We keep getting asked by electronics assembly firms for a small robot that shifts moulded phone bezels between trays and test stations. I want us to build a six-axis bench arm with a multi-gripper tool, about 1000 a year. It should lift four bezels at once, two by two, from trays at 160 x 110 mm pitch. Each is 150 x 77 x 8 mm with a 3.5 mm rim and weighs 16 g. The outer edges are on show, so don't mark them. Nothing may drop if air or power fails, and the arm mustn't sink.

The flange must carry 2 kg, tool and bezels included, with 3 g on it in hard moves. We need 550 mm from the waist axis to the wrist centre, at least 200° of waist travel each way at 250°/s, and 0.05 mm repeatability. Keep arm plus tool under 25 kg, and to IP30. It bolts down with four M8 on a 135 mm square. The flange is ISO 9409-1-31.5-4-M5, and its face must stay usable with our tool on: service screws a setting gauge there, 40 mm across and 50 long. If the control runs away, the waist, shoulder and elbow still have to stop safely.

Customers hate cables and hoses flapping outside, so none along the arm, please. They also want three spare air lines near the forearm, and eight wires there for 24 V and signals. Shop air is 4 bar. Our controller stands apart and has six 200 V servo amplifiers and 24 V brake outputs. We assemble and test in house, and have machining, grinding, sheet metal and finishing nearby, plus the usual suppliers for castings, forgings, extrusions, plastics, rubber and printed parts.

---

**What 2 kg at 3 g asks of the arm**

The tool sets the loads. Four bezels at the tray's pitch cover about 310 x 187 mm, so the tool can't sit close round the flange. I place its centre of mass 53 mm ahead of the flange face and 100 mm off the last axis. Holding it level takes 2 x 9.81 x 0.1004 = 1.97 Nm at J6. From the wrist centre the worst lever is √(129² + 100²) = 163 mm, so 60 N (2 kg at 3 g) asks 9.8 Nm of J5.

**Reach without overloading the shoulder**

The upper arm is 260 mm long. The forearm is 280 mm with a 70 mm offset, which makes 289 mm from elbow to wrist centre. With the shoulder pivot on the waist axis these links reach 549 mm, just short, and longer links would load J2 more. Setting J2 95 mm ahead of the waist gives 644 mm and adds nothing to J2's lever. It also leaves a hollow behind the pivot, into which the upper arm folds 80° back.

**Gearing for 0.05 mm**

At full stretch the load is 807 mm from the waist axis. One arcminute of play there moves it 0.23 mm, which rules out ordinary planetary gearboxes. All six axes use strain wave reducers with their own crossed roller bearings.

A motor in line with each reducer would block the hollow waist and make the joints wide: the J2 motor alone is 110 mm long. Toothed belts at 1:1 let the motors lie beside their reducers. Motor plates slide in slots to tension them.

**Torque, axis by axis**

Each figure is what the motor gives through its gearing at 70% efficiency, or the reducer's limit if that is lower.

- J1: 200 W at 100:1 gives 44.6 Nm rated and 110 peak. The payload at 3 g asks 60 x 0.807 = 48 Nm.
- J2: 200 W at 120:1 gives 52 and 113 Nm. Held level, the payload takes 2 x 9.81 x 0.712 = 14 Nm and the links an estimated 27. With the payload at 3 g the sum is about 70 Nm.
- J3: 100 W at 100:1 gives 22.3 and 54 Nm, against about 17 held and 35 with the payload at 3 g.
- J4: 50 W at 80:1 gives 8.9 and 26.7 Nm, against the payload's 3.2 held and 9.8 at 3 g.
- J5: 30 W at 80:1 gives 5 and 11 Nm. The payload's 9.8 Nm leaves only 1.2 for the wrist itself. On these figures it is the tightest axis.
- J6: 30 W at 50:1 gives 3.3 and 8.3 Nm, against 1.97 held and 6 at 3 g.

J2 to J6 have power-off brakes. The one on J6 holds 0.06 x 50 = 3 Nm. J1 stands upright and needs none.

**Forks at shoulder, elbow and wrist**

Each pivot is held on both sides, by a reducer in one cheek and a thin ball bearing in the other. A one-sided joint would be simpler, but would leave all the tilting to the reducer's bearing. At J2 and J3 the second side is a trunnion with a 32 mm bore, which takes the cables.

An in-line J6 motor is 75 mm long. Behind its reducer its corners would sweep at 41 mm, in a fork hollowed to 40, and its wires would have to cross J5. So both wrist motors lie in the forearm. J6 is driven through the J5 pivot by mitre gears, and the controller corrects J6 whenever J5 moves.

**Stopping a runaway**

A fixed stop allows less than 180° each way. At the waist a Ø12 pin in the shoulder instead pushes a loose steel dog along a groove to a urethane buffer, and meets resistance at 243.7°. The software limit is 240°. At J2 and J3, pins in the cheeks run in grooves milled in the barrels, with buffers 1° beyond the limits. The waist buffer should take 39 J at about 3.5 kN, an estimate that rests on an assumed modulus. A motor still driving at its peak adds 110 x 0.3 = 33 J or more, so the buffer must be worked out for both.

**Holding bezels by the inside**

Suction cups have only a 3.5 mm rim to sit on. Outside fingers would touch the show edges. So four round grippers spread fingers inside the frames. Springs open them with 12 N a jaw, and air only draws them in, so a lost supply leaves the frames held. Each frame lies between a 3 mm ledge and a 1 mm lip, which the 2 mm stroke clears.

A tool plate on the flange would cover its face. I clamp a split collar on the Ø40 rim instead, with a flat against turning. The tool hangs below it on a bracket cut from hollow extrusion.

**Wires and air inside**

Wires run up a 25 mm tube in the waist reducer, through both trunnions, and through a 15 mm tube in the J4 reducer. They are single flexible wires and thin screened pairs, loose between ties, so each twists by itself. No wire passes the wrist. Gripper air does, through two ground tubes in the hollow wrist shafts, sealed by O-rings where they turn. It leaves through the flat on the flange's rim, so the face needs no port. The three spare lines and the signal socket end under the elbow's collar.

**How the pieces are made**

The five main links are A356 sand castings, with walls of about 4 to 5 mm, 1.1° of draft and 2 mm of stock on the main machined faces. Sand cores make their deep hollows. Gravity dies could suit this volume too, but aren't costed. The eight covers are PC-ABS mouldings, 2 to 2.5 mm thick. The small wrist housing is milled, since its seats lie on two crossing axes and little inside would stay as cast. Motor plates and the rear box are laser-cut steel. Motors, reducers, belts, bearings, mitre gears, grippers and the valve are bought.

**Assembly and service**

The arm goes together from the pedestal up. J2 and J3 reducers enter from the right as finished cartridges, and trunnions from the left. Forearm and wrist are built on the bench with their harness. Plug pairs in the rear box and elbow part the harnesses. The encoder battery comes out on a hatch, and the J5 air seal under the left forearm cover.

**Check against the brief**

- Payload, 2 kg at 3 g: to be tested. The calculated torques carry the load, but leave out the acceleration of the links themselves and the wide tool's turning inertia. Both must be worked out before release, J5 first. The tool's 1.8 kg is an estimate and must be weighed.
- Reach: met, 644 mm against 550.
- Waist travel: met, 240° each way against 200°.
- Waist speed: to be tested. 250°/s needs 4170 rpm, and the drive's full 300°/s 5000 rpm, from a motor rated at 3000. Its torque at that speed must be checked first, or a faster motor chosen.
- Repeatability and IP30: to be tested.
- Mass: met, 20.8 kg estimated with the tool, against 25.
- Four bezels at the tray's pitch, gripped inside: met at 160 x 110 mm, provided that the trays leave more than 1.5 mm free under the inner rims, where the fingertips reach. The buyer has yet to confirm this.
- Unmarked edges: not shown. A jaw's 12 N would bow the PC rim about 12 x 143³ / (192 x 2300 x 28.6) = 2.8 mm, so it bulges 1 mm, to the jaw's own stop, and can rub in a tray. Weaker springs or closer stops are needed.
- Nothing drops or sinks: met for the bezels, by springs, and for J6, whose brake holds 3 Nm against 1.97. The brakes of J2 to J5 are to be tested under load; J2's needs 41 / 120 = 0.34 Nm at its motor.
- M8 pattern and ISO flange: met, 135 mm square, and four M5 on 31.5 mm.
- Gauge on the flange: met, with about 75 mm free ahead of the face for its 50.
- No outside cables or hoses: met. Cable life under twist is to be tested.
- Spare lines: met, three for air and eight wires, two of them the 24 V supply.
- 4 bar air and controller supplies: met, 30 N a jaw against its spring's 12, six 200 V motors and five 24 V brakes.
- Runaway stops: to be tested. The elbow is estimated to stop only a fraction of a degree before a cover touches the upper arm, so that cover must be cut back or J3's travel shortened. After a full-speed hit, the pin seat and fork bearing need inspection.
- Cost: not costed.

One limit remains. Beyond about 80° of J5 the wide tool can meet the forearm or elbow at some J6 angles, so the controller must block those positions.

design.py (build123d, millimetres) builds the pieces and their assembly, and ends with product, the parts list, where each made piece names the folder of its shop programs. Its other words: bodies: what moves as one, the first standing still; joins: how the copies of a body hold; joints: a tree, each at 0 in the pose drawn; stops: copies that meet at the end of a range; couples: gears, screws, belts and cables; followers: pushed along until they touch; order: each copy with the way it comes from, and how far; show: about six seconds of the product at work; stands: false if it is held, hung or bolted down; mounted: what a wall, door or bench holds; pushed: stays until it is moved on; yearly: how many are made in a year; spec: the ratings, loads, sizes and flows of such a product; drives: what moves each axis; tools: tool points with their payload; harnesses: wires and cables with their ends, holds and runs, cut to length. Part 1 of 5:

FILE: design.py
"""Six-axis bench arm, 2 kg payload, with a four-gripper tool."""

import math
from collections import namedtuple
from functools import cache

from build123d import *


def polar(radius, angle, centre=(0, 0)):
    return centre[0] + radius * math.cos(math.radians(angle)), centre[1] + radius * math.sin(math.radians(angle))


def ring(pcd, count, first=0, centre=(0, 0)):
    return [polar(pcd / 2, first + 360 * k / count, centre) for k in range(count)]


def heading(a, b):
    return math.degrees(math.atan2(b[1] - a[1], b[0] - a[0]))


def on_x(x, spots):
    return [(x, y, z) for y, z in spots]


def on_y(y, spots):
    return [(x, y, z) for x, z in spots]


def on_z(z, spots):
    return [(x, y, z) for x, y in spots]


# A round machined feature: its kind, the centres of its mouths, the way out of the metal, its diameter and depth.
# Kinds: drill, blind drill (with its point), sink (countersunk for that screw), ream, tap (blind), tap through, bore (H7), seat (a bore with a lead-in),
# flat drill (with a flat floor), recess, and face (a pad that is milled down to the centres from that height above them).
Cut = namedtuple("Cut", "kind spots up d depth")
FRONT, BACK, LEFT, RIGHT, UP, DOWN = (1, 0, 0), (-1, 0, 0), (0, 1, 0), (0, -1, 0), (0, 0, 1), (0, 0, -1)
CENTRE = [(0, 0)]
PITCH = {2.5: 0.45, 3: 0.5, 4: 0.7, 5: 0.8, 6: 1.0, 8: 1.0}  # M8 is the fine thread of the bulkhead fittings
CLEAR = {2.5: 2.9, 3: 3.4, 4: 4.5, 5: 5.5, 6: 6.6}
SINK_HEAD = 2.24  # ISO 10642 head, in screw diameters
LEAD_IN = 0.5
SLIP = 0.03  # comes off a spigot that enters an H7 seat
CLOCK_PIN, PIN_HEAD, PIN_LAND = (3, 8), 2.97, 1  # a spigot centres each reducer and a diamond pin clocks it
STOP_PIN, STOP_PIN_LENGTHS = 12, {"J1": 40, "J2": 50, "J3": 28}  # hardened pins that run in milled grooves and strike the buffers
STOP_HOLE = STOP_PIN - 0.02  # P7
TRACK_W, BUFFER_W, TRACK_WALL = STOP_PIN + 0.6, 11, 4  # a buffer is narrower than its groove, so that it can bulge
DRAFT = math.tan(math.radians(1.1))
MOULD_DRAFT = 0.8
STOCK = 2  # machining stock on the castings
SEAT_STOCK = 1.5  # on their small pads
WALL, COVER_WALL, LID_WALL, SEAM = 4.5, 2.5, 2, 1
PAD_H, PAD_DRAFT = 2, 5  # the raised pads on the left covers

# ---------------------------------------------------------------- axes
SHOULDER_OFFSET, SHOULDER_HEIGHT = 95, 270
UPPER_ARM, ELBOW_OFFSET, FOREARM, WRIST = 260, 70, 280, 76
POSE = {"J1": -14, "J2": -30, "J3": 103, "J4": -25, "J5": 20, "J6": 24}
TRAVEL = {"J1": (-240, 240), "J2": (-80, 135), "J3": (-40, 160), "J4": (-200, 200), "J5": (-120, 120), "J6": (-360, 360)}
J2_AT, J3_AT, J4_AT = (SHOULDER_OFFSET, SHOULDER_HEIGHT), (0, UPPER_ARM), (0, ELBOW_OFFSET)
# Origins: a gauge pin passes the origin holes of two links at J1 = -115, J2 = 0, J3 = 90 and J5 = 0, and lies in both notches at J4 = 0;
# J6 is set by the flange's pin hole, from the milled sides of the wrist
ORIGIN_PIN, SMALL_ORIGIN_PIN, ORIGIN_R = 5, 3, 44

# ---------------------------------------------------------------- bought drive parts
Motor = namedtuple("Motor", "watts square stator brake encoder pilot pcd screw shaft reach grams")
MOTORS = {
    "J1": Motor(200, 60, 60, 0, 19, 50, 70, 4, 11, 30, 820),
    "J2": Motor(200, 60, 60, 31, 19, 50, 70, 4, 11, 30, 1300),
    "J3": Motor(100, 38, 62, 24, 18, 30, 45, 3, 8, 19, 650),
    "J4": Motor(50, 38, 48, 24, 18, 30, 45, 3, 8, 19, 520),
    "J5": Motor(30, 25, 46, 18, 15, 20, 28, 3, 5, 15, 230),
    "J6": Motor(30, 25, 46, 14, 15, 20, 28, 3, 5, 11, 210),  # its thin 0.06 N m brake holds 3 N m at the flange
}
# Strain wave units with a crossed roller output bearing. z = 0 is the output face and +z points to the input.
Reducer = namedtuple("Reducer", "size flange_d body_d boss_d body flange case_pcd case_screw case_count out_pcd out_screw out_count first_hole pin shaft bore grams")
CUP_20 = Reducer(20, 93, 72, 45, 28, 10, 82, 5, 6, 32, 6, 8, 0, polar(19, 22.5), 0, 0, 980)
CUP_17 = Reducer(17, 79, 63, 38, 29, 8, 71, 4, 6, 27, 5, 6, 0, polar(15, 30), 0, 0, 680)
CUP_11 = Reducer(11, 53, 40, 24, 19, 4, 46.5, 3, 4, 18, 3, 4, 45, (0, 9), 6, 0, 170)
BORED_11 = CUP_11._replace(out_pcd=14, pin=(0, 8), shaft=10, bore=3.5)
OUTPUT_BOSS, OUTPUT_PILOT = 2, 1.5  # how far the output stands out of the case, and enters its link
# Hollow hat units, whose input shaft runs in a ball bearing at each end. z = 0 is the flange's face and +z points to the small end.
Hollow = namedtuple("Hollow", "size flange_d body_d flange length flange_pilot body_pilot flange_pcd flange_screw body_pcd body_screw shaft bore bearing grams")
HOLLOW_25 = Hollow(25, 110, 86, 12, 25, 72, 56, 98, 5, 72, 4, 35, 29, (35, 44, 5), 1400)
HOLLOW_17 = Hollow(17, 79, 63, 10, 21, 54, 42, 71, 4, 52, 3, 25, 19, (25, 32, 4), 660)
HOLLOW_PILOT = 3
# The driven pulley's flanges guide each belt; the motor's pulley has none, so that the slack belt slides onto it.
Belt = namedtuple("Belt", "pitch teeth width pulley_width")
BELT_50, BELT_36, BELT_32, BELT_30, BELT_24 = Belt(3, 50, 9, 12), Belt(3, 36, 9, 12), Belt(3, 32, 9, 12), Belt(2, 30, 6, 7.6), Belt(2, 24, 6, 7.6)
BELTS = {"J1": BELT_50, "J2": BELT_32, "J3": BELT_32, "J4": BELT_36, "J5": BELT_24, "J6": BELT_30}
BELT_TRAVEL = 2.5  # of each motor plate in its slots
FLAT, PULLEY_PLAY = 0.5, 0.02  # depth of the flats under set screws; the pulleys' bores are H8
# Every hub has two set screws at a right angle. On the solid shafts of J1 to J4 the second bears on a parallel key, which carries the torque.
HUB_SCREWS = (0, 90)
KEYSEATS, KEY_LENGTH = {8: (3, 1.8), 10: (3, 1.8), 11: (4, 2.5)}, 10  # for DIN 6885 A keys, as servo motors have them: a shaft's diameter, and its seat's width and depth
# Inner rings are pressed on, against a collar or a spacer; outer rings slide into H7 seats, so that no bearing is pressed home through its balls.
FORK_BEARING, WRIST_BEARING, CROSS_BEARING = (40, 52, 7), (40, 50, 6), (8, 16, 5)
INPUT_BEARING, BELT_BEARING = (10, 22, 6), (10, 26, 8)  # on the input shafts of J2 and J3; the larger takes the belt's pull
END_FLOAT = 0.05  # the lip between two outer rings is this much shorter than the spacer between the inner ones
MITRE_TEETH, MITRE_MODULE, MITRE_BORE, MITRE_BACK, MITRE_SCREW = 20, 1, 8, 20, 16.5
MITRE_SHIM = (MITRE_BORE, 14, 0.3)  # DIN 988, between each gear and its shaft's shoulder; picked in steps of 0.05 to set the backlash
MITRE_SHOULDER, MITRE_SHAFT_END = MITRE_BACK + MITRE_SHIM[2], 9.5

# ---------------------------------------------------------------- pedestal and rear box
FOOT, FOOT_T, FOOT_HOLES, FOOT_BOSS = 160, 7, 135, 12
PEDESTAL_R, PEDESTAL_H, PEDESTAL_WALL = 79.5, 152, 5  # the column tapers by its draft
NECK_X, NECK_HALF, NECK_TOP, NECK_OPENING = -60, 63, 138.5, 47
J1_OUTPUT = 153
DECK = J1_OUTPUT - HOLLOW_25.length
DECK_T, DECK_WELL = 10, HOLLOW_25.flange_d + 1
CORED_WELL = DECK_WELL - 2 * STOCK
J1_MOTOR, J1_MOTOR_FACE, J1_PULLEY = (-54, 0), 86, 104
J1_POSTS = [(-36, -40), (-36, 40)]
PLATE_T = 3
FLOOR_Z, FLOOR_T, FLOOR_R = 5, 1.5, 73.5
FLOOR_SCREWS = [polar(68, a) for a in (45, 105, -105, -45)]
# The waist turns more than once round: a pin in the shoulder pushes a dog along a groove, against a buffer at either end
# The pin dips into the groove and passes over the buffers; 39 J shorten a buffer by a quarter, with 3.5 kN.
DOG_R, DOG_H, DOG_GROOVE, DOG_HALF, DOG_SWING, DOG_BUFFER, DOG_BUFFER_T = 65, 25, 21, 15, 84, 69, 15
DOG_FLOOR = PEDESTAL_H - DOG_GROOVE
PIN_LANE, CROWN_BOTTOM = DOG_FLOOR + DOG_BUFFER_T, DOG_FLOOR - 6
DOG_REACH, WAIST_ORIGIN = DOG_HALF + DOG_SWING, 115
BASE_ANCHORS, BASE_ANCHOR_Z, EARTH_POST = [(20, -52), (-22, 46)], 52, (14, 56)
LOCK_WASHER, EARTH_BOSS = (4.3, 8, 0.5), 10  # earth pads are spot-faced and masked from paint
BOX_BACK, BOX_HALF, BOX_BOTTOM, BOX_SHELF, BOX_STEP, BOX_TOP, BOX_T = -121.5, 59, 2, 117, -85, 138, 1.5
BOX_SPACERS = [(y, z) for y in (-51, 51) for z in (20, 96)]
SOCKETS, SOCKET_SCREWS = {"power": (-27, 27), "signal": (27, 27)}, 40
BOARD_SIZE, BOARD_T, BOARD_AT, BOARD_STANDOFF, CLINCH_HOLE = (66, 50), 1.6, (7, 80), 8, 4.2
BOARD_HOLES = [(u, v) for u in (-29, 29) for v in (-21, 21)]
HATCH_WINDOW, HATCH_LAP, HATCH_SCREWS = (68, 52, 1.5), 3, [(-40, 0), (40, 0)]  # the board comes out on a hatch in the box's back
BOX_EARTH = (-42, 58)
BOX_NOTCH = 78.3  # radius to which its top is cut back round the column
CELL_AT = (0, 0)
CELL_HOLES = [(CELL_AT[0] + 23.24 * k, CELL_AT[1] - 6 * k) for k in (-1, 1)]  # Keystone 2460 holder for an AA cell
AIR_INLETS = [(-110, -44), (-96, -44), (-110, -31)]
VALVE_AT, VALVE_SCREWS, VALVE_PORT, VALVE_SOCKET = (-96, -10), 19, -11, 8
FOOT_SPOTS = [(x * FOOT_HOLES / 2, y * FOOT_HOLES / 2) for x in (-1, 1) for y in (-1, 1)]
PEDESTAL_CUTS = {
    "reducer deck": Cut("face", on_z(DECK, CENTRE), UP, DECK_WELL, PEDESTAL_H - DECK),
    "reducer seat": Cut("seat", on_z(DECK, CENTRE), UP, HOLLOW_25.flange_pilot, DECK_T + 0.5),
    "reducer threads": Cut("tap through", on_z(DECK, ring(HOLLOW_25.flange_pcd, 6, 30)), UP, HOLLOW_25.flange_screw, DECK_T),
    "reducer pin hole": Cut("ream", [(HOLLOW_25.flange_pcd / 2, 0, DECK)], UP, CLOCK_PIN[0], 4.5),
    "origin hole": Cut("ream", [(DOG_R, 0, PIN_LANE)], UP, ORIGIN_PIN, 6),
    "bolt seats": Cut("face", on_z(FOOT_BOSS, FOOT_SPOTS), UP, 16, 8),
    "bolt holes": Cut("drill", on_z(0, FOOT_SPOTS), DOWN, 9, FOOT_BOSS + 3),
    "locating holes": Cut("ream", on_z(0, [(x, -74) for x in (-48, 48)]), DOWN, 6, FOOT_T + 1),
    "floor pads": Cut("face", on_z(FLOOR_Z, FLOOR_SCREWS), DOWN, 12.5, FLOOR_Z + 0.5),
    "floor threads": Cut("tap", on_z(FLOOR_Z, FLOOR_SCREWS), DOWN, 4, 8),
    "motor posts": Cut("face", on_z(J1_MOTOR_FACE + PLATE_T, J1_POSTS), DOWN, 16, STOCK + 1),
    "motor plate threads": Cut("tap", on_z(J1_MOTOR_FACE + PLATE_T, J1_POSTS), DOWN, 5, 11),
    "anchor and earth pads": Cut("face", on_z(BASE_ANCHOR_Z, [*BASE_ANCHORS, EARTH_POST]), DOWN, 13, STOCK + 1),
    "anchor and earth threads": Cut("tap", on_z(BASE_ANCHOR_Z, [*BASE_ANCHORS, EARTH_POST]), DOWN, 4, 10),
    "spacer threads": Cut("tap through", on_x(NECK_X, BOX_SPACERS), BACK, 4, 11),
}

# ---------------------------------------------------------------- parts that J2 and J3 share
HUB_T = 8  # a cheek's thickness round its bore
CARRIER_T, CARRIER_FLANGE, CARRIER_REGISTER = 12, 4, 50
TRUNNION_SPIGOT, TRUNNION_FLANGE, TRUNNION_PCD, TRUNNION_BORE, TRUNNION_T, TRUNNION_SHOULDER = 54, 74, 65, 32, 3.5, 11
JOINT_GAP = 2
OUTPUT_WALL, BARREL_CORE = 7, 44
DATUM_BORE = 16  # through a barrel's output wall: it is bored with the seat at one end, and the seat at the other end is bored from it
ANCHOR_T, ANCHOR_REACH = 1.5, 17  # cable anchors: the tie lies this far from the screw
# A pin in the left cheek runs in a groove in the barrel's end. A stop: the pin's angle in the cheek, the axis's angle at which the two links' frames agree,
# the groove's depth, the buffers' length and how far past each limit the pin meets them in degrees, and the angle of the origin holes.
Stop = namedtuple("Stop", "pin home groove buffer overrun origin")
STOP_R, STOPS = 50, {"J2": Stop(295, 0, 20, 15, 1, 142), "J3": Stop(215, 90, 12, 46, 1, 5)}


def buffer_faces(joint):
    """Their angles in the barrel."""
    stop = STOPS[joint]
    return [stop.pin + end - stop.home + out * (stop.overrun + math.degrees(math.asin(STOP_PIN / 2 / STOP_R))) for end, out in zip(TRAVEL[joint], (-1, 1))]


def carrier_sizes(unit):
    """Spigot, bolt circle and flange of the disc that carries this reducer."""
    return unit.flange_d + 1, unit.flange_d + 10, unit.flange_d + 18


def fork_cuts(unit, at, right, left, belt_angle):
    """Both hubs of a fork whose cheeks face each other at y = right and y = left."""
    spigot, pcd, flange = carrier_sizes(unit)
    return {
        "carrier face": Cut("face", on_y(right - HUB_T, [at]), RIGHT, flange + 1, STOCK + 1),
        "carrier seat": Cut("seat", on_y(right - HUB_T, [at]), RIGHT, spigot, HUB_T + 0.5),
        "carrier threads": Cut("tap through", on_y(right - HUB_T, ring(pcd, 6, belt_angle + 30, at)), RIGHT, 4, HUB_T),
        "trunnion face": Cut("face", on_y(left + HUB_T, [at]), LEFT, TRUNNION_FLANGE + 4, STOCK + 1),
        "trunnion seat": Cut("seat", on_y(left + HUB_T, [at]), LEFT, TRUNNION_SPIGOT, HUB_T + 0.5),
        "trunnion threads": Cut("tap through", on_y(left + HUB_T, ring(TRUNNION_PCD, 4, belt_angle + 45, at)), LEFT, 4, HUB_T),
    }


def barrel_cuts(unit, right, left, datum_from):
    """Both ends of the barrel that turns between those cheeks."""
    output = right + unit.flange + unit.body
    return {
        "reducer well": Cut("face", on_y(output - OUTPUT_PILOT, CENTRE), RIGHT, unit.flange_d + 4, STOCK + 1),
        "output seat": Cut("seat", on_y(output - OUTPUT_PILOT, CENTRE), RIGHT, unit.boss_d, OUTPUT_PILOT),
        "datum bore": Cut("bore", on_y(output + OUTPUT_WALL * (datum_from == LEFT), CENTRE), datum_from, DATUM_BORE, OUTPUT_WALL + STOCK),
        "output holes": Cut("drill", on_y(output, ring(unit.out_pcd, unit.out_count)), RIGHT, CLEAR[unit.out_screw], OUTPUT_WALL + STOCK),
        "output pin hole": Cut("ream", on_y(output, [unit.pin]), RIGHT, CLOCK_PIN[0], 4.5),
        "bearing shoulder": Cut("recess", on_y(left - JOINT_GAP, CENTRE), LEFT, 48, 12.5),
        "bearing seat": Cut("seat", on_y(left - JOINT_GAP, CENTRE), LEFT, FORK_BEARING[1], FORK_BEARING[2] + 1.5),
        "output screw seat": Cut("face", on_y(output + OUTPUT_WALL, CENTRE), LEFT, BARREL_CORE - 0.5, STOCK + 1),
    }


# ---------------------------------------------------------------- shoulder
# A side outline is a list of circles (x, z, radius), joined by their tangents; a negative radius is a hollow.
SHOULDER_SIDE = [(8, 335, 176), (*J2_AT, 68), (-45, 308.5, -74), (-130, 209, 20), (-130, 180.5, 20)]
SHOULDER_RIGHT, SHOULDER_LEFT, SHOULDER_SEAM, SHOULDER_HALF, DOME_R = -65, 58, 99, 116, 16.5
RING_R, RING_BOTTOM, RING_TOP, SKIRT_R, SKIRT_EDGE, SHOULDER_FLOOR = 96.5, 158, 164, 76.5, 153.5, 161
HOOD_SEAM, HOOD_LENGTH, HOOD_TOP, HOOD_TONGUE = -6, 91, 232.5, 26
PLATE_PAD = ((11, 203), 26, 40, 2)  # the rating plate's pad on the left cover
HOOD_SCREWS, HOOD_LUG = [(-22, 178), (22, 178)], -86
SADDLE_R, SADDLE_TOP, RAMP_ANGLE, RAMP_BLEND = 73, 220, -35, 5
SILL_X, SILL_TOP, DRIVER_HOLE = 23, HOOD_TOP - 3.5, 8.5  # a sill shuts the housing under the hood's tongue
SHOULDER_STOP, SHOULDER_STOP_BOSS = polar(STOP_R, STOPS["J2"].pin, J2_AT), 30
J2_MOTOR, J2_MOTOR_FACE = (-39.5, 197), -62
J2_PLATE_SCREWS = [(4, 186), (4, 220)]
SHOULDER_COVER_SCREWS = [polar(61, 30, J2_AT), (19, 257), (62, 175)]
MOTOR_ANCHOR, CHEEK_ANCHOR = (-13, 86, 190), (58, 229)
SHOULDER_EARTH = (-32, 80, 174)
TUBE_COLLAR, COLLAR_T, TUBE_SCREWS = 44, 2, 36  # the waist guide tube's collar
DOG_LAND, DOG_LAND_W = DOG_FLOOR + DOG_H + 1, 6  # a milled ring under the floor keeps the dog in its groove
STRIKER_TIP = PIN_LANE + 1
STRIKER_TOP = STRIKER_TIP + STOP_PIN_LENGTHS["J1"]
WAIST_SCREWS = ring(HOLLOW_25.body_pcd, 8, 22.5)
SHOULDER_CUTS = {
    **fork_cuts(CUP_20, J2_AT, SHOULDER_RIGHT, SHOULDER_LEFT, heading(J2_AT, J2_MOTOR)),
    "output seat": Cut("seat", on_z(J1_OUTPUT, CENTRE), DOWN, HOLLOW_25.body_pilot, HOLLOW_PILOT + 0.5),
    "tube hole": Cut("recess", on_z(J1_OUTPUT + HOLLOW_PILOT, CENTRE), DOWN, HOLLOW_25.bore, 9),
    "output holes": Cut("drill", on_z(J1_OUTPUT, WAIST_SCREWS), DOWN, CLEAR[HOLLOW_25.body_screw], 12),
    "output pin hole": Cut("ream", [(-HOLLOW_25.body_pcd / 2, 0, J1_OUTPUT)], DOWN, CLOCK_PIN[0], 4.5),
    "striker hole": Cut("ream", [(DOG_R, 0, DOG_LAND)], DOWN, STOP_HOLE, STRIKER_TOP - DOG_LAND),
    "stop pin hole": Cut("ream", on_y(SHOULDER_LEFT + SHOULDER_STOP_BOSS, [SHOULDER_STOP]), LEFT, STOP_HOLE, SHOULDER_STOP_BOSS + 1),
    "J1 origin hole": Cut("ream", on_z(DOG_LAND, [polar(DOG_R, WAIST_ORIGIN)]), DOWN, ORIGIN_PIN, 8),
    "J2 origin hole": Cut("ream", on_y(SHOULDER_LEFT + 5, [polar(ORIGIN_R, STOPS["J2"].origin, J2_AT)]), LEFT, ORIGIN_PIN, 6),
    "driver holes": Cut("drill", on_z(SADDLE_TOP, [spot for spot in WAIST_SCREWS if spot[0] > SILL_X]), UP, DRIVER_HOLE, 8),
    "screw seats": Cut("face", on_z(SHOULDER_FLOOR, WAIST_SCREWS), UP, 8, 4),
    "collar seat": Cut("face", on_z(SHOULDER_FLOOR, CENTRE), UP, TUBE_COLLAR + 1, 4),
    "earth pad": Cut("face", [SHOULDER_EARTH], UP, EARTH_BOSS + 1, STOCK),
    "earth thread": Cut("tap", [SHOULDER_EARTH], UP, 4, 10),
    "tube threads": Cut("tap through", on_z(SHOULDER_FLOOR, ring(TUBE_SCREWS, 2, 90)), UP, 3, 4.5),
    "motor anchor thread": Cut("tap", [MOTOR_ANCHOR], UP, 4, 8),
    "motor plate threads": Cut("tap through", on_y(J2_MOTOR_FACE, J2_PLATE_SCREWS), RIGHT, 5, 8),
    "hood threads": Cut("tap through", on_x(HOOD_LUG, HOOD_SCREWS), BACK, 4, 8),
    "cheek anchor thread": Cut("tap", on_y(SHOULDER_LEFT + 14, [CHEEK_ANCHOR]), LEFT, 4, 8),
    "right cover threads": Cut("tap", on_y(-SHOULDER_SEAM, SHOULDER_COVER_SCREWS), RIGHT, 3, 8),
    "left cover threads": Cut("tap", on_y(SHOULDER_SEAM, SHOULDER_COVER_SCREWS), LEFT, 3, 8),
}

# ---------------------------------------------------------------- upper arm
BARREL_R, FRONT_LEAN = 68, 10


def on_front(along, radius):
    """A circle that touches the upper arm's flat front, so far up from the barrel."""
    return *polar(along, 90 + FRONT_LEAN, polar(BARREL_R - radius, FRONT_LEAN)), radius


ARM_CHEEK = [on_front(84, 20), on_front(147, -89), (*J3_AT, 66), (18, 235, 95), (20.5, 142.5, 71.5)]
ARM_TRUNK = [(0, 0, BARREL_R), on_front(90, 24), (-24, 108, 24), (-85, 72, -42)]
ARM_INNER, ARM_SEAM, ARM_HALF, TRUNK_EDGE, CHEEK_BLEND = 74, 90, 107, 18, 6
CROTCH_AT, CROTCH_SLOPE, CROTCH_R, CROTCH_BEVEL = (49, 0, 113.5), 21, 20, 3
CROTCH_RAMP = 72  # the fork's floor rises this far, over the J3 motor, then runs level under the swing of the elbow's cover
J3_MOTOR, J3_WINDOW_FLOOR = (6, 102.5), -58  # its window is milled through to the hollow of the trunk
J3_PLATE_SCREWS = [polar(28, a - CROTCH_SLOPE, J3_MOTOR) for a in (20, 160)]
ARM_COVER_SCREWS = [polar(59, 70, J3_AT), (-67, 212), (-34, 109), on_front(125, 7)[:2]]
ARM_ANCHORS, ARM_ANCHOR_Y = [(-8, 166), (-8, 184)], ARM_INNER + 12
BUMPER_ALONG, BUMPER_Y, BUMPER_D = 91, 78, 13
NAME_PAD = ((-20, 164), 38, 14, 6.5)  # the oval pad on the left cover
ARM_EARTH = (-38, ARM_INNER + 14, 160)
ELBOW_STOP = polar(STOP_R, STOPS["J3"].pin, J3_AT)
BARREL_ENDS = {"J2": SHOULDER_LEFT - JOINT_GAP, "J3": ARM_INNER - JOINT_GAP}
UPPER_ARM_CUTS = {
    **barrel_cuts(CUP_20, SHOULDER_RIGHT, SHOULDER_LEFT, LEFT),
    **fork_cuts(CUP_17, J3_AT, -ARM_INNER, ARM_INNER, heading(J3_AT, J3_MOTOR)),
    "motor plate threads": Cut("tap", on_y(-ARM_INNER - HUB_T, J3_PLATE_SCREWS), RIGHT, 4, 8.5),
    "stop pin hole": Cut("ream", on_y(ARM_SEAM, [ELBOW_STOP]), LEFT, STOP_HOLE, ARM_SEAM - ARM_INNER + 1),
    "J2 origin hole": Cut("ream", on_y(BARREL_ENDS["J2"], [polar(ORIGIN_R, STOPS["J2"].origin)]), LEFT, ORIGIN_PIN, 5),
    "J3 origin hole": Cut("ream", on_y(ARM_INNER + 4, [polar(ORIGIN_R, STOPS["J3"].origin, J3_AT)]), LEFT, ORIGIN_PIN, 5),
    "earth pad": Cut("face", [ARM_EARTH], LEFT, EARTH_BOSS + 1, STOCK),
    "earth thread": Cut("tap", [ARM_EARTH], LEFT, 4, 10),
    "anchor threads": Cut("tap", on_y(ARM_ANCHOR_Y, ARM_ANCHORS), LEFT, 4, 8),
    "right cover threads": Cut("tap", on_y(-ARM_SEAM, ARM_COVER_SCREWS), RIGHT, 3, 8),
    "left cover threads": Cut("tap", on_y(ARM_SEAM, ARM_COVER_SCREWS), LEFT, 3, 8),
}

# ---------------------------------------------------------------- elbow
ELBOW_SIDE = [(-47.5, 10, 28), (40, 16, 24), (87, 63, 24), (88, 91, 24), (81, 109, 24), (50, -40, 176), (-45.5, 79, 28)]  # the back has draft for its cover
ELBOW_HALF, ELBOW_EDGE, ELBOW_BARREL_R, COLLAR_D, COLLAR_START, COLLAR_FACE = 71, 20, 65, 89, 128, 136
CHUCKING_STUB = 4  # cast on each end of the barrel, and milled off
FACET_LEAN, FACET_REACH, FACET_CROWN, FACET_BLEND = 24, 153, 60, 8  # a crowned facet leans back on each front corner
# The throat flares from the collar into the block, and runs down the chin as a keel.
# Each row: x, then the circles (y, z, radius) about J4 of its keel, jowl, temple and crest
THROAT = [(COLLAR_START, (0, -1, 43), (1, -0.5, 43), (1, 0.5, 43), (0, 1, 43)),
          (120, (0, -3, 42), (14, -7, 31), (10, 6, 35), (0, 3, 41.5)),
          (113, (0, -5, 41), (27, -12, 21), (20, 13, 28), (0, 5, 41)),
          (106, (0, -7, 40), (39, -13, 16), (28, 19, 24), (0, 8, 41)),
          (98, (0, -9, 40), (44, -13, 15), (30, 23, 24), (0, 13, 41)),
          (70, (0, -16, 40), (40, -13, 15), (30, 23, 24), (0, 13, 41))]
ELBOW_STEP, ELBOW_STEP_HALF = [(63, 3, 5), (71, 26, 5), (50, 26, 5)], 55
ELBOW_LUG, ELBOW_LUG_HALF = [(54, -34, 4), (69, -18, 1.5), (73, -4, 1.5), (98, 11, -24), (76, 33, 5), (30, 10, 5)], 18
J4_OUTPUT = 137
J4_WALL, J4_WALL_T = J4_OUTPUT - HOLLOW_17.length, 8
J4_MOTOR, J4_MOTOR_FACE, J4_PULLEY = (-30, 95), 80, 87
J4_POSTS, ELBOW_EARTH = [(-38, 66), (-2, 107.5)], (J4_MOTOR_FACE + PLATE_T, 30, 94)
ELBOW_COVER_FRONT, ELBOW_COVER_LOW = 66, 46
ELBOW_COVER_SCREWS = [(x, y, z) for x, z in ((50, 110), (-28, 88)) for y in (-59, 59)]
ELBOW_ANCHORS = [(14, 4, 38), (20, 50, 58)]  # on lugs from the reducer's well and the left wall
CHIN = heading(ELBOW_SIDE[1], ELBOW_SIDE[2])  # the slanted face under the collar, which carries the user's ports
CHIN_OUT = on_y(0, [polar(1, CHIN - 90)])[0]
ARCH_DEPTH, ARCH_FLOOR = 5, 5.5
ARCH = [(33, 32, 5.5), (52, 32, 5.5), (45, 60, 11)]  # an arched recess on each side of the keel; y, and how far up the chin


def on_chin(y, along):
    return on_y(y, [polar(along, CHIN, polar(ELBOW_SIDE[1][2] - ARCH_DEPTH, CHIN - 90, ELBOW_SIDE[1]))])[0]


AIR_OUTLETS, HAND_SOCKET = [on_chin(36.5, 34), on_chin(50, 34), on_chin(46, 48)], on_chin(-44, 36)
ELBOW_CUTS = {
    **barrel_cuts(CUP_17, -ARM_INNER, ARM_INNER, RIGHT),
    "collar bore": Cut("recess", on_x(COLLAR_FACE, [J4_AT]), FRONT, HOLLOW_17.flange_d + 2, COLLAR_FACE - J4_WALL),
    "roll reducer seat": Cut("seat", on_x(J4_WALL, [J4_AT]), FRONT, HOLLOW_17.body_pilot, J4_WALL_T + 0.5),
    "roll reducer holes": Cut("drill", on_x(J4_WALL, ring(HOLLOW_17.body_pcd, 8, 22.5, J4_AT)), FRONT, CLEAR[HOLLOW_17.body_screw], J4_WALL_T + 0.5),
    "roll reducer pin hole": Cut("ream", [(J4_WALL, -HOLLOW_17.body_pcd / 2, ELBOW_OFFSET)], FRONT, CLOCK_PIN[0], 4.5),
    "origin hole": Cut("ream", on_y(BARREL_ENDS["J3"], [polar(ORIGIN_R, STOPS["J3"].origin)]), LEFT, ORIGIN_PIN, 5.5),
    "origin notch": Cut("recess", [(COLLAR_FACE, 0, ELBOW_OFFSET - COLLAR_D / 2)], FRONT, SMALL_ORIGIN_PIN, 3),
    "posts": Cut("face", [*on_x(J4_MOTOR_FACE + PLATE_T, J4_POSTS), ELBOW_EARTH], BACK, 12, STOCK),
    "earth thread": Cut("tap", [ELBOW_EARTH], BACK, 4, 10),
    "motor plate threads": Cut("tap", on_x(J4_MOTOR_FACE + PLATE_T, J4_POSTS), BACK, 4, 9),
    "cover threads": Cut("tap", ELBOW_COVER_SCREWS, UP, 3, 8),
    "anchor threads": Cut("tap through", ELBOW_ANCHORS, UP, 4, 8),
    "port threads": Cut("tap through", [*AIR_OUTLETS, HAND_SOCKET], CHIN_OUT, 8, ARCH_FLOOR),
}

# ---------------------------------------------------------------- forearm, about the wrist centre
ROOT_X, ROOT_T = J4_OUTPUT - FOREARM, 8
FOREARM_ROWS = [(ROOT_X - STOCK, 88, 88, 43), (-108, 94, 75, 27), (-45, 100, 72, 9), (12, 100, 72, 7)]  # x, width, height, corner
FOREARM_COVER = [(-80, 0, 31), (12, -10, 26), (12, 10, 26)]
COVER_SEAT = [(-80, 0, 31.5), (50, -30, 26), (50, 30, 26)]
FORK_INNER, FORK_FLOOR, FORK_SEAM, FORK_HALF, FORK_RIM = 30, 34, 42, 55, 3.5
SCOOP_X, SCOOP_ANGLE, RELIEF_X, RELIEF_ANGLE, SWING_R = -45, 32, -37, 120, 40
FORK_MILLED = 0.5 - SWING_R  # the fork's inner faces are milled this far back
WRIST_MOTOR_PITCH, J6_MOTOR = 28, (-66.7, 8.1)
J5_MOTOR = polar(-WRIST_MOTOR_PITCH, SCOOP_ANGLE, J6_MOTOR)
WINDOW_FLOOR = 26  # the motors' windows are milled down to here
J5_PLATE_SCREWS = [polar(across, SCOOP_ANGLE + 90, polar(11.5, SCOOP_ANGLE, J5_MOTOR)) for across in (21, -21)]
J6_PLATE_SCREWS, WRIST_PLATE_T = [(-53.5, 22.3), (-55, -17)], 2
J5_PULLEY, J6_PULLEY = [FORK_FLOOR + MOTORS[joint].reach - BELTS[joint].pulley_width for joint in ("J5", "J6")]
FOREARM_COVER_SCREWS = [(27, 24), (27, -24), (-61, -26.5)]
FOREARM_EARTH, AIR_HEAD_POST, WRIST_ORIGIN = (-34, 39, 23), polar(36, 215), polar(29.5, 135)
# The J4 reducer's flange shuts the roll guide tube's collar in through a DIN 988 ring, which keeps it off the input bearing
ROLL_COLLAR, ROLL_TUBE_SEAT, COLLAR_RING, COLLAR_PLAY, ROOT_BOSS = 44, 22, (35, 45, 1), 0.1, (54, 3.5)
COLLAR_FLOOR = ROOT_X + HOLLOW_PILOT + COLLAR_PLAY + COLLAR_RING[2] + COLLAR_T
FOREARM_CUTS = {
    "output seat": Cut("seat", on_x(ROOT_X, CENTRE), BACK, HOLLOW_17.flange_pilot, HOLLOW_PILOT + 0.5),
    "collar recess": Cut("recess", on_x(ROOT_X + HOLLOW_PILOT, CENTRE), BACK, COLLAR_RING[1] + 0.2, COLLAR_FLOOR - ROOT_X - HOLLOW_PILOT),
    "tube seat": Cut("seat", on_x(COLLAR_FLOOR, CENTRE), BACK, ROLL_TUBE_SEAT, 6),
    "output threads": Cut("tap through", on_x(ROOT_X, ring(HOLLOW_17.flange_pcd, 6, 30)), BACK, HOLLOW_17.flange_screw, ROOT_T),
    "output pin hole": Cut("ream", [(ROOT_X, HOLLOW_17.flange_pcd / 2, 0)], BACK, CLOCK_PIN[0], 4.5),
    "origin notch": Cut("recess", [(ROOT_X, 0, -COLLAR_D / 2)], BACK, SMALL_ORIGIN_PIN, 3),
    "reducer face": Cut("face", on_y(-FORK_FLOOR, CENTRE), RIGHT, CUP_11.flange_d + 2, STOCK),
    "reducer seat": Cut("seat", on_y(-FORK_FLOOR, CENTRE), RIGHT, CUP_11.body_d, 4.5),
    "reducer threads": Cut("tap through", on_y(-FORK_FLOOR, ring(CUP_11.case_pcd, CUP_11.case_count, 45)), RIGHT, CUP_11.case_screw, FORK_FLOOR - FORK_INNER + SEAT_STOCK),
    "bearing seat": Cut("seat", on_y(FORK_INNER + WRIST_BEARING[2], CENTRE), LEFT, WRIST_BEARING[1], WRIST_BEARING[2] + 0.5),
    "origin hole": Cut("ream", on_y(-FORK_FLOOR, [WRIST_ORIGIN]), RIGHT, SMALL_ORIGIN_PIN, 5),
    "earth pad": Cut("face", [FOREARM_EARTH], LEFT, EARTH_BOSS + 1, STOCK),
    "earth thread": Cut("tap through", [FOREARM_EARTH], LEFT, 4, FOREARM_EARTH[1] - FORK_INNER + SEAT_STOCK),
    "air head thread": Cut("tap", on_y(FORK_SEAM, [AIR_HEAD_POST]), LEFT, 3, 7),
    "right plate threads": Cut("tap", on_y(-FORK_FLOOR, J5_PLATE_SCREWS), RIGHT, 3, 7),
    "left plate threads": Cut("tap", on_y(FORK_FLOOR, J6_PLATE_SCREWS), LEFT, 3, 7),
    "right cover threads": Cut("tap", on_y(-FORK_SEAM, FOREARM_COVER_SCREWS), RIGHT, 2.5, 6),
    "left cover threads": Cut("tap", on_y(FORK_SEAM, FOREARM_COVER_SCREWS), LEFT, 2.5, 6),
}

# ---------------------------------------------------------------- wrist
WRIST_SIDE = [(0, 0, 32), (34, -24, 5), (34, 24, 5)]
WRIST_HALF, NOSE_D, NOSE_START, NOSE_FACE, CAP_T = 29, 57, 33, 62, 3
NOSE_RING_D, NOSE_RING = 56, 5  # the stepped ring behind the cap
J5_OUTPUT = CUP_11.body - FORK_FLOOR
FLANGE_T = 17.5
J6_OUTPUT = WRIST - FLANGE_T
J6_SEAT = J6_OUTPUT - CUP_11.body - CUP_11.flange
GEAR_ROOM, GEAR_PASSAGE, GEAR_FLOOR, SCREW_FLOOR, HUB_SPIGOT, HUB_PCD = 24.4, 22.5, 5.5, -12.5, 25, 32
# The tool's air passes through the hollow wrist shafts in two tubes, each carried at both ends
# Both are pressed into the wrist housing, where two drillings join their open ends. The cross tube turns in the air head, and the flange on the nose tube.
AIR_TUBE, AIR_WAY, AIR_BOSS_D, AIR_BOSS_TOP, TUBE_START = 3, 1.6, 7, 8.5, 2.5
TUBE_HOLE = AIR_TUBE - 0.04  # 0.03 under the ground tubes
GLAND, GLAND_CORD, TUBE_BEARING = (5, 1.5), 1.2, (3, 6, 2.5)
# The J5 seal lies in the air head behind a screwed keeper, and comes off with the head's one screw.
AIR_HEAD_AT, AIR_HEAD_T, BARB_AT, BARB_HEIGHT, BARB_ANGLE = 47, 5.5, 9, 3.1, 160
KEEPER_T, KEEPER_SCREWS = 1, [polar(r, heading((0, 0), AIR_HEAD_POST)) for r in (21, -15)]
CABLE_BUSH = (8, 17, 7)  # split; its seat is 0.5 smaller and closes it on the bundle
# The steps of the wrist reducers' shafts, each a diameter and how far it stands out, and where the set screws bear
J5_PULLEY_SEAT = J5_PULLEY - FORK_FLOOR - CUP_11.flange
J5_SHAFT = [(CUP_11.shaft, J5_PULLEY_SEAT + BELT_24.pulley_width)], J5_PULLEY_SEAT + BELT_24.pulley_width / 2
J6_SHAFT = [(BORED_11.shaft, J6_SEAT - MITRE_SHOULDER), (MITRE_BORE, J6_SEAT - MITRE_SHAFT_END)], J6_SEAT - MITRE_SCREW
# ISO 9409-1-31.5-4-M5
FLANGE_D, FLANGE_PCD, FLANGE_RECESS, FLANGE_RECESS_DEPTH, FLANGE_PIN = 40, 31.5, 20, 4, 5
FLANGE_SCREWS, FLANGE_SCREW_SEAT = ring(BORED_11.out_pcd, BORED_11.out_count, 45), FLANGE_T - FLANGE_RECESS_DEPTH - 3
# The air leaves the flange through a flat on its rim, which also clocks the tool
FLANGE_FLAT, FLANGE_PORT, FLANGE_BORE, GLAND_END = 19, 6, 8, 8
RIM_PORT, SEAL_RECESS = [(-FLANGE_FLAT, 0, FLANGE_T - FLANGE_PORT)], (6.3, 0.8)  # for O-rings 4 x 1
WRIST_CUTS = {
    "reducer well": Cut("recess", on_y(-WRIST_HALF, CENTRE), RIGHT, CUP_11.body_d + 2, WRIST_HALF + J5_OUTPUT - OUTPUT_PILOT),
    "output seat": Cut("seat", on_y(J5_OUTPUT - OUTPUT_PILOT, CENTRE), RIGHT, CUP_11.boss_d, OUTPUT_PILOT),
    "output holes": Cut("drill", on_y(J5_OUTPUT, ring(CUP_11.out_pcd, CUP_11.out_count, 45)), RIGHT, CLEAR[CUP_11.out_screw], 4),
    "hub seat": Cut("seat", on_y(WRIST_HALF, CENTRE), LEFT, HUB_SPIGOT, 6.5),
    "hub threads": Cut("tap", on_y(WRIST_HALF, ring(HUB_PCD, 4, 45)), LEFT, 3, 7),
    "screw wells": Cut("flat drill", on_y(GEAR_FLOOR, ring(CUP_11.out_pcd, CUP_11.out_count, 45)), LEFT, 6.2, GEAR_FLOOR - SCREW_FLOOR),
    "output pin hole": Cut("ream", on_y(J5_OUTPUT, [CUP_11.pin]), RIGHT, CLOCK_PIN[0], 4.5),
    "origin hole": Cut("ream", on_y(-WRIST_HALF, [WRIST_ORIGIN]), RIGHT, SMALL_ORIGIN_PIN, 5),
    "cross tube hole": Cut("ream", on_y(AIR_BOSS_TOP, CENTRE), LEFT, TUBE_HOLE, AIR_BOSS_TOP - TUBE_START),
    "cross air way": Cut("blind drill", on_y(AIR_BOSS_TOP, CENTRE), LEFT, 2.5, AIR_BOSS_TOP + 1.5),
    "nose seat": Cut("seat", on_x(NOSE_FACE, CENTRE), FRONT, CUP_11.flange_d, NOSE_FACE - J6_SEAT),
    "gear passage": Cut("recess", on_x(J6_SEAT, CENTRE), FRONT, GEAR_PASSAGE, J6_SEAT - AIR_BOSS_TOP),
    "nose threads": Cut("tap", on_x(J6_SEAT, ring(CUP_11.case_pcd, CUP_11.case_count, 45)), FRONT, CUP_11.case_screw, 7),
    "nose tube hole": Cut("ream", on_x(AIR_BOSS_TOP, CENTRE), FRONT, TUBE_HOLE, AIR_BOSS_TOP - TUBE_START),
    "nose air way": Cut("blind drill", on_x(AIR_BOSS_TOP, CENTRE), FRONT, 2, AIR_BOSS_TOP),
}
FLANGE_CUTS = {
    "pilot recess": Cut("seat", on_z(FLANGE_T, CENTRE), UP, FLANGE_RECESS, FLANGE_RECESS_DEPTH),
    "screw wells": Cut("recess", on_z(FLANGE_T, FLANGE_SCREWS), UP, 6.2, FLANGE_T - FLANGE_SCREW_SEAT),
    "screw holes": Cut("drill", on_z(FLANGE_SCREW_SEAT, FLANGE_SCREWS), UP, CLEAR[BORED_11.out_screw], FLANGE_SCREW_SEAT + 0.5),
    "tool threads": Cut("tap", on_z(FLANGE_T, ring(FLANGE_PCD, 4, 45)), UP, 5, 8),
    "pin hole": Cut("ream", on_z(FLANGE_T, [(FLANGE_PCD / 2, 0)]), UP, FLANGE_PIN, 7),
    "output seat": Cut("seat", on_z(-OUTPUT_PILOT, CENTRE), DOWN, CUP_11.boss_d, OUTPUT_PILOT),
    "output pin hole": Cut("ream", [(0, -BORED_11.pin[1], 0)], DOWN, CLOCK_PIN[0], 4.5),
    "gland seat": Cut("ream", on_z(0, CENTRE), DOWN, FLANGE_BORE, GLAND_END),
    "air chamber": Cut("flat drill", on_z(GLAND_END, CENTRE), DOWN, AIR_TUBE, FLANGE_T - FLANGE_PORT - GLAND_END + 0.7),
    "seal recess": Cut("recess", RIM_PORT, BACK, *SEAL_RECESS),
    "air way": Cut("blind drill", RIM_PORT, BACK, 2, FLANGE_FLAT),
}
BARB_SEAT, BARB_OUT = on_y(AIR_HEAD_AT + BARB_HEIGHT, [polar(BARB_AT, BARB_ANGLE)]), on_y(0, [polar(1, BARB_ANGLE)])[0]
AIR_HEAD_CUTS = {
    "tube hole": Cut("flat drill", on_y(AIR_HEAD_AT, CENTRE), RIGHT, AIR_TUBE + 0.2, AIR_HEAD_T - 1.2),
    "seal recess": Cut("recess", on_y(AIR_HEAD_AT, CENTRE), RIGHT, *GLAND),
    "keeper threads": Cut("tap through", on_y(AIR_HEAD_AT, KEEPER_SCREWS), RIGHT, 2.5, AIR_HEAD_T),
    "screw hole": Cut("drill", on_y(FORK_SEAM, [AIR_HEAD_POST]), RIGHT, CLEAR[3], 7),
    "screw well": Cut("flat drill", on_y(AIR_HEAD_AT + AIR_HEAD_T, [AIR_HEAD_POST]), LEFT, 6.2, 4),
    "barb thread": Cut("tap", BARB_SEAT, BARB_OUT, 3, 4),
    "air way": Cut("drill", BARB_SEAT, BARB_OUT, AIR_WAY, BARB_AT),
}

# ---------------------------------------------------------------- tool, about the middle of the bracket's back
ADAPTER_T, ADAPTER_R, SADDLE_ANGLE, STRAP_GAP, STRAP_SEAT, STRAP_SCREWS = 10, NOSE_RING_D / 2, -30, 1, 8, 48
# The saddle's foot is screwed flat onto the bracket's top
ADAPTER_SOLE, ADAPTER_FOOT, ADAPTER_TOE = -30, 12, 79
ADAPTER_PORT, ADAPTER_SCREWS = (-FLANGE_PORT, 40), [(-ADAPTER_T / 2, 50), (-ADAPTER_T / 2, 74)]
BRACKET, BRACKET_WINDOW, BRACKET_CORNER = 74, (15, 61, 58), 1
AIR_PORT, TOOL_TURN = (-10, 33), 22
TOP_PORT = (6, AIR_PORT[0], BRACKET / 2)
ON_ADAPTER = Pos(*ADAPTER_PORT, ADAPTER_SOLE) * Rot(0, 0, TOOL_TURN) * Pos(TOP_PORT).inverse()
CARRIER_PLATE_T = 10
CARRIER_SCREWS = [(y, z) for y in (-27, 27) for z in (-19, 19)]
CARRIER_QUARTER = [(108, 31, -6), (117, 49, 12), (111, 60, 18), (45, 70, 8), (29, 54, -8)]
CARRIER_HALF = CARRIER_QUARTER + [(-y, z, r) for y, z, r in CARRIER_QUARTER[::-1]]
CARRIER_OUTLINE = CARRIER_HALF + [(-y, -z, r) for y, z, r in CARRIER_HALF]
CARRIER_WINDOW_Y, CARRIER_WINDOW = 60.5, (45, 54, 7)
STATIONS = [(y, z) for y in (-80, 80) for z in (55, -55)]
GRIPPER_D, GRIPPER_H, GRIPPER_SCREWS, GRIPPER_PORT, JAW_TOP, JAW_STROKE = 36, 27, 13, 12, 30, 2
GRIPPER_PORTS = [(y, z - math.copysign(GRIPPER_PORT, z)) for y, z in STATIONS]
CHANNELS = [((0, -35), (0, 35)), ((0, 35), AIR_PORT)] + [(AIR_PORT if y < 0 < z else (0, math.copysign(35, z)), (y, z)) for y, z in GRIPPER_PORTS]
CHANNEL_W, CHANNEL_DEPTH, LID_W, LID_T, GLUE_GAP = 4, 4, 11, 1, 0.05
FRAME, FRAME_BAR, FRAME_SHIFT, FRAME_X = (150, 77, 8), 3.5, -9, 37
FINGER_STEM, FINGER_BAR, FINGER_T, FINGER_H, FINGER_SCREWS = 12, (47, 5), 6, 16.5, [(0, 7.5), (0, 14.5)]
FINGER_LEDGE, FINGER_LIP = 3, 1  # the frame lies on a ledge, and behind a lip that the stroke clears
PLATE_FRONT = BRACKET + CARRIER_PLATE_T
INSTEP = ADAPTER_SOLE + ADAPTER_FOOT

ADAPTER_OUTLINE = [(0, 0, ADAPTER_R), (-1, ADAPTER_SOLE + 10, 10), (ADAPTER_TOE, ADAPTER_SOLE + 2, 2), (ADAPTER_TOE, INSTEP - 2, 2), (45, INSTEP + 10, -10), (15, 5, 16)]
SADDLE_OUT, GALLERY = (0, *polar(-1, SADDLE_ANGLE)), ADAPTER_PORT[1] / math.cos(math.radians(SADDLE_ANGLE))
ADAPTER_CUTS = {
    "strap threads": Cut("tap", on_x(-ADAPTER_T / 2, ring(STRAP_SCREWS, 2, SADDLE_ANGLE + 90)), SADDLE_OUT, 4, 9.5),
    "gallery": Cut("blind drill", on_x(-FLANGE_PORT, [polar(FLANGE_FLAT, SADDLE_ANGLE)]), SADDLE_OUT, 3, GALLERY - FLANGE_FLAT + 2.5),
    "outlet": Cut("drill", on_z(ADAPTER_SOLE, [ADAPTER_PORT]), DOWN, 2.5, polar(GALLERY, SADDLE_ANGLE)[1] - ADAPTER_SOLE),
    "screw holes": Cut("drill", on_z(INSTEP, ADAPTER_SCREWS), UP, CLEAR[5], ADAPTER_FOOT + 0.5),
}
STRAP_SPOTS = [(-ADAPTER_T / 2, out * STRAP_SCREWS / 2) for out in (-1, 1)]
STRAP_CUTS = {
    "screw wells": Cut("face", on_y(-STRAP_SEAT, STRAP_SPOTS), RIGHT, 8, 13),
    "screw holes": Cut("drill", on_y(-STRAP_SEAT, STRAP_SPOTS), RIGHT, CLEAR[4], STRAP_SEAT),
}
BRACKET_CUTS = {
    "lightening hole": Cut("recess", on_x(BRACKET, CENTRE), FRONT, 54, BRACKET - BRACKET_WINDOW[1] + 0.5),
    "adapter threads": Cut("tap", [tuple((ON_ADAPTER.inverse() * Pos(spot)).position) for spot in on_z(ADAPTER_SOLE, ADAPTER_SCREWS)], UP, 5, 10),
    "plate threads": Cut("tap through", on_x(BRACKET, CARRIER_SCREWS), FRONT, 4, BRACKET - BRACKET_WINDOW[1]),
    "top seal recess": Cut("recess", [TOP_PORT], UP, *SEAL_RECESS),
    "front seal recess": Cut("recess", on_x(BRACKET, [AIR_PORT]), FRONT, *SEAL_RECESS),
    "inlet": Cut("drill", [TOP_PORT], UP, 2.5, BRACKET / 2 - AIR_PORT[1]),
    "rear air hole": Cut("drill", on_x(0, [AIR_PORT]), BACK, 3.3, BRACKET / 2 + 1),
    "front air hole": Cut("drill", on_x(BRACKET, [AIR_PORT]), FRONT, 3.3, BRACKET / 2 + 1),
    "plug thread": Cut("tap", on_x(0, [AIR_PORT]), BACK, 4, 5.5),
}
GRIPPER_SPOTS = [(y + side * GRIPPER_SCREWS, z) for y, z in STATIONS for side in (-1, 1)]
CARRIER_PLATE_CUTS = {
    "bracket screws": Cut("sink", on_x(PLATE_FRONT, CARRIER_SCREWS), FRONT, 4, CARRIER_PLATE_T),
    "seal recesses": Cut("recess", on_x(PLATE_FRONT, GRIPPER_PORTS), FRONT, *SEAL_RECESS),
    "ports": Cut("drill", on_x(PLATE_FRONT, GRIPPER_PORTS), FRONT, 3.4, CARRIER_PLATE_T - 3),
    "lightening pockets": Cut("recess", on_x(BRACKET, [(y, z) for y in (-112, 112) for z in (-57, 57)]), BACK, 27, 8),
    "inner pockets": Cut("recess", on_x(BRACKET, [(out * y, z) for out in (-1, 1) for y, z in ((21, 0), (51, 61), (51, -61))]), BACK, 22, 8),
    "gripper screw wells": Cut("recess", on_x(BRACKET, GRIPPER_SPOTS), BACK, 6.3, 3.5),
    "gripper screw holes": Cut("drill", on_x(BRACKET + 3.5, GRIPPER_SPOTS), BACK, CLEAR[3], CARRIER_PLATE_T - 3.3),
}
FINGER_CUTS = {"screws": Cut("sink", on_x(FINGER_T, FINGER_SCREWS), FRONT, 3, FINGER_T)}


# ================================================================ modelling helpers
def outline(circles, inset=0):
    """The face inside a ring of circles and their tangents, anticlockwise."""
    discs = [(Vector(x, y), r - inset) for x, y, r in circles]
    runs, edges = [], []
    for (a, ra), (b, rb) in zip(discs, discs[1:] + discs[:1]):
        way = (b - a).normalized().rotate(Axis.Z, math.degrees(math.asin((ra - rb) / (b - a).length)))
        out = Vector(way.Y, -way.X)
        runs.append((a + out * ra, b + out * rb, way))
    for (start, end, way), (following, _, _) in zip(runs, runs[1:] + runs[:1]):
        edges.append(Edge.make_line(start, end))
        if (following - end).length > 1e-6:
            edges.append(Edge.make_tangent_arc(end, way, following))
    return Face(Wire(edges))


def rounded(centre, width, height, radius, angle=0):
    """The circles of a rectangle with round corners."""
    u, v = width / 2 - radius, height / 2 - radius
    return [(*polar(b, angle + 90, polar(a, angle, centre)), radius) for a, b in ((-u, -v), (u, -v), (u, v), (-u, v))]


def side(y):
    return Plane.XZ.offset(-y)


def prism(circles, y0, y1, inset=0):
    return Solid.extrude(side(y0) * outline(circles, inset), (0, y1 - y0, 0))


def drafted(circles, y0, y1, inset=0):
    """A side outline drawn out both ways from the parting at y = 0, with draft."""
    return Solid.make_loft([(side(y) * outline(circles, inset + abs(y) * DRAFT)).outer_wire() for y in (y0, 0, y1)], ruled=True)


def block(x0, x1, y0, y1, z0, z1):
    return Solid.make_box(abs(x1 - x0), abs(y1 - y0), abs(z1 - z0), Plane((min(x0, x1), min(y0, y1), min(z0, z1))))


def rods_x(spots, d, x0, x1):
    return [Solid.make_cylinder(d / 2, abs(x1 - x0), Plane(at, z_dir=FRONT)) for at in on_x(min(x0, x1), spots)]


def rods_y(spots, d, y0, y1):
    return [Solid.make_cylinder(d / 2, abs(y1 - y0), Plane(at, z_dir=LEFT)) for at in on_y(min(y0, y1), spots)]


def rods_z(spots, d, z0, z1):
    return [Solid.make_cylinder(d / 2, abs(z1 - z0), Plane(at)) for at in on_z(min(z0, z1), spots)]


def moulded_pin(foot, way, d, length=40):
    return Solid.make_cone(d / 2, d / 2 + length * math.tan(math.radians(MOULD_DRAFT)), length, Plane(foot, z_dir=way))


def screw_well(foot, way, screw):
    """The hole through the floor of a moulded boss, and the well above it."""
    return [moulded_pin(foot, way, CLEAR[screw], 3), moulded_pin(Vector(foot) + Vector(way) * 3, way, 1.7 * screw + 1)]


def remove(solids):
    add(solids, mode=Mode.SUBTRACT)


def edges_at_y(part, *levels):
    return [e for e in part.edges() if any(all(abs((e @ t).Y - y) < 0.01 for t in (0, 0.5, 1)) for y in levels)]


def chamfered(section):
    """A half section of corners (diameter, z) or (diameter, z, chamfer) as points (radius, z)."""
    corners = [Vector(c[0] / 2, c[1]) for c in section]
    points = []
    for k, corner in enumerate(corners):
        neighbours = (corners[k - 1], corners[(k + 1) % len(corners)])
        points += [corner + (n - corner).normalized() * section[k][2] for n in neighbours] if len(section[k]) > 2 else [corner]
    return [(p.X, p.Y) for p in points]


def turned(section):
    return Solid.revolve(Face(Wire.make_polygon([(r, 0, z) for r, z in chamfered(section)])), 360, Axis.Z)


def cut_section(cut):
    d, depth = cut.d, cut.depth
    if cut.kind == "face":
        return [(0, depth), (d, depth), (d, 0), (0, 0)]
    if cut.kind == "tap":
        core, end = d - PITCH[d], depth + 3 * PITCH[d]
        return [(0, 0), (d, 0), (d, -depth), (core, -depth), (core, -end), (0, -end)]
    if cut.kind == "ream":
        return [(0, 0), (d + 0.6, 0), (d, -0.3), (d, -depth), (d - 0.2, -depth), (d - 0.2, -depth - 0.7), (0, -depth - 0.7)]
    if cut.kind == "seat":
        return [(0, 0), (d + 2 * LEAD_IN, 0), (d, -LEAD_IN), (d, -depth), (0, -depth)]
    if cut.kind == "sink":
        return [(0, 0), (SINK_HEAD * d, 0), (CLEAR[d], (CLEAR[d] - SINK_HEAD * d) / 2), (CLEAR[d], -depth), (0, -depth)]
    return [(0, 0), (d, 0), (d, -depth), (0, -depth - 0.3 * d * (cut.kind == "blind drill"))]


def machine(cuts):
    """Takes a table of round features out of the part being built."""
    for cut in cuts.values():
        tool = turned(cut_section(cut))
        remove([Plane(at, z_dir=cut.up) * tool for at in cut.spots])


def track(radius, start, end, width=TRACK_W):
    """A curved slot with round ends, between two angles."""
    with BuildSketch() as sketch:
        SlotArc(Edge.make_three_point_arc(*[polar(radius, a) for a in (start, (start + end) / 2, end)]), width)
    return sketch.face()


def stop_groove(joint, radius=STOP_R, width=TRACK_W):
    (first, last), length = buffer_faces(joint), STOPS[joint].buffer
    return side(BARREL_ENDS[joint]) * track(radius, first - length, last + length, width)


def stop_rib(joint):
    """The ring of metal in which that groove is milled; it joins the barrel's end to its wall."""
    return Solid.extrude(stop_groove(joint, STOP_R + 2.5, TRACK_W + 2 * TRACK_WALL + 5), (0, -STOPS[joint].groove - TRACK_WALL, 0))


# ================================================================ motor mounts
def along_y(spot, y, out, angle=0):
    """A plane across the arm whose z points out to one side, and whose x lies at that angle in the side view."""
    return Plane(on_y(y, [spot])[0], on_y(0, [polar(1, angle)])[0], out)


# Each motor's flange in its link, the threads that hold its plate, a point on the axis that it drives, and the plate's thickness
Mount = namedtuple("Mount", "plane threads driven thickness")
MOUNTS = {
    "J1": Mount(Plane((*J1_MOTOR, J1_MOTOR_FACE), FRONT, UP), PEDESTAL_CUTS["motor plate threads"], (0, 0, 0), PLATE_T),
    "J2": Mount(along_y(J2_MOTOR, J2_MOTOR_FACE, RIGHT), SHOULDER_CUTS["motor plate threads"], on_y(0, [J2_AT])[0], PLATE_T),
    "J3": Mount(along_y(J3_MOTOR, -ARM_INNER - HUB_T, RIGHT, -CROTCH_SLOPE), UPPER_ARM_CUTS["motor plate threads"], on_y(0, [J3_AT])[0], PLATE_T),
    "J4": Mount(Plane((J4_MOTOR_FACE, *J4_MOTOR), LEFT, FRONT), ELBOW_CUTS["motor plate threads"], (0, *J4_AT), PLATE_T),
    "J5": Mount(along_y(J5_MOTOR, -FORK_FLOOR, RIGHT, SCOOP_ANGLE + 90), FOREARM_CUTS["right plate threads"], (0, 0, 0), WRIST_PLATE_T),
    "J6": Mount(along_y(J6_MOTOR, FORK_FLOOR, LEFT, SCOOP_ANGLE + 90), FOREARM_CUTS["left plate threads"], (0, 0, 0), WRIST_PLATE_T),
}


def plate_ears(joint):
    return [tuple(MOUNTS[joint].plane.to_local_coords(Vector(p)))[:2] for p in MOUNTS[joint].threads.spots]


def plate_outline(joint, grow=0):
    motor, square = MOTORS[joint], MOTORS[joint].square + 1
    with BuildSketch() as sketch:
        RectangleRounded(square + 2 * grow, square + 2 * grow, (square - motor.pcd / math.sqrt(2)) / 2 + grow)
        add([outline([(0, 0, motor.square / 2 - 3), (*ear, MOUNTS[joint].threads.d + 2)], -grow) for ear in plate_ears(joint)])
    return sketch.face()


def plate_seat(joint):
    """The milled face on which a motor plate slides."""
    return MOUNTS[joint].plane * plate_outline(joint, BELT_TRAVEL / 2)


def seat_stock(joint):
    return Solid.extrude(MOUNTS[joint].plane * plate_outline(joint, BELT_TRAVEL / 4), MOUNTS[joint].plane.z_dir * SEAT_STOCK)


def mill_seat(joint, height):
    extrude(plate_seat(joint), amount=height, dir=MOUNTS[joint].plane.z_dir, mode=Mode.SUBTRACT)


def earth_boss(pad, y):
    """Stands on a cheek whose floor lies at y."""
    return rods_y([pad[::2]], EARTH_BOSS, y, pad[1] + SEAT_STOCK)


# ================================================================ pedestal
def column(bottom):
    top = PEDESTAL_H + STOCK
    return turned([(0, bottom), *[(2 * (PEDESTAL_R - (z + STOCK) * DRAFT), z) for z in (bottom, top)], (0, top)])
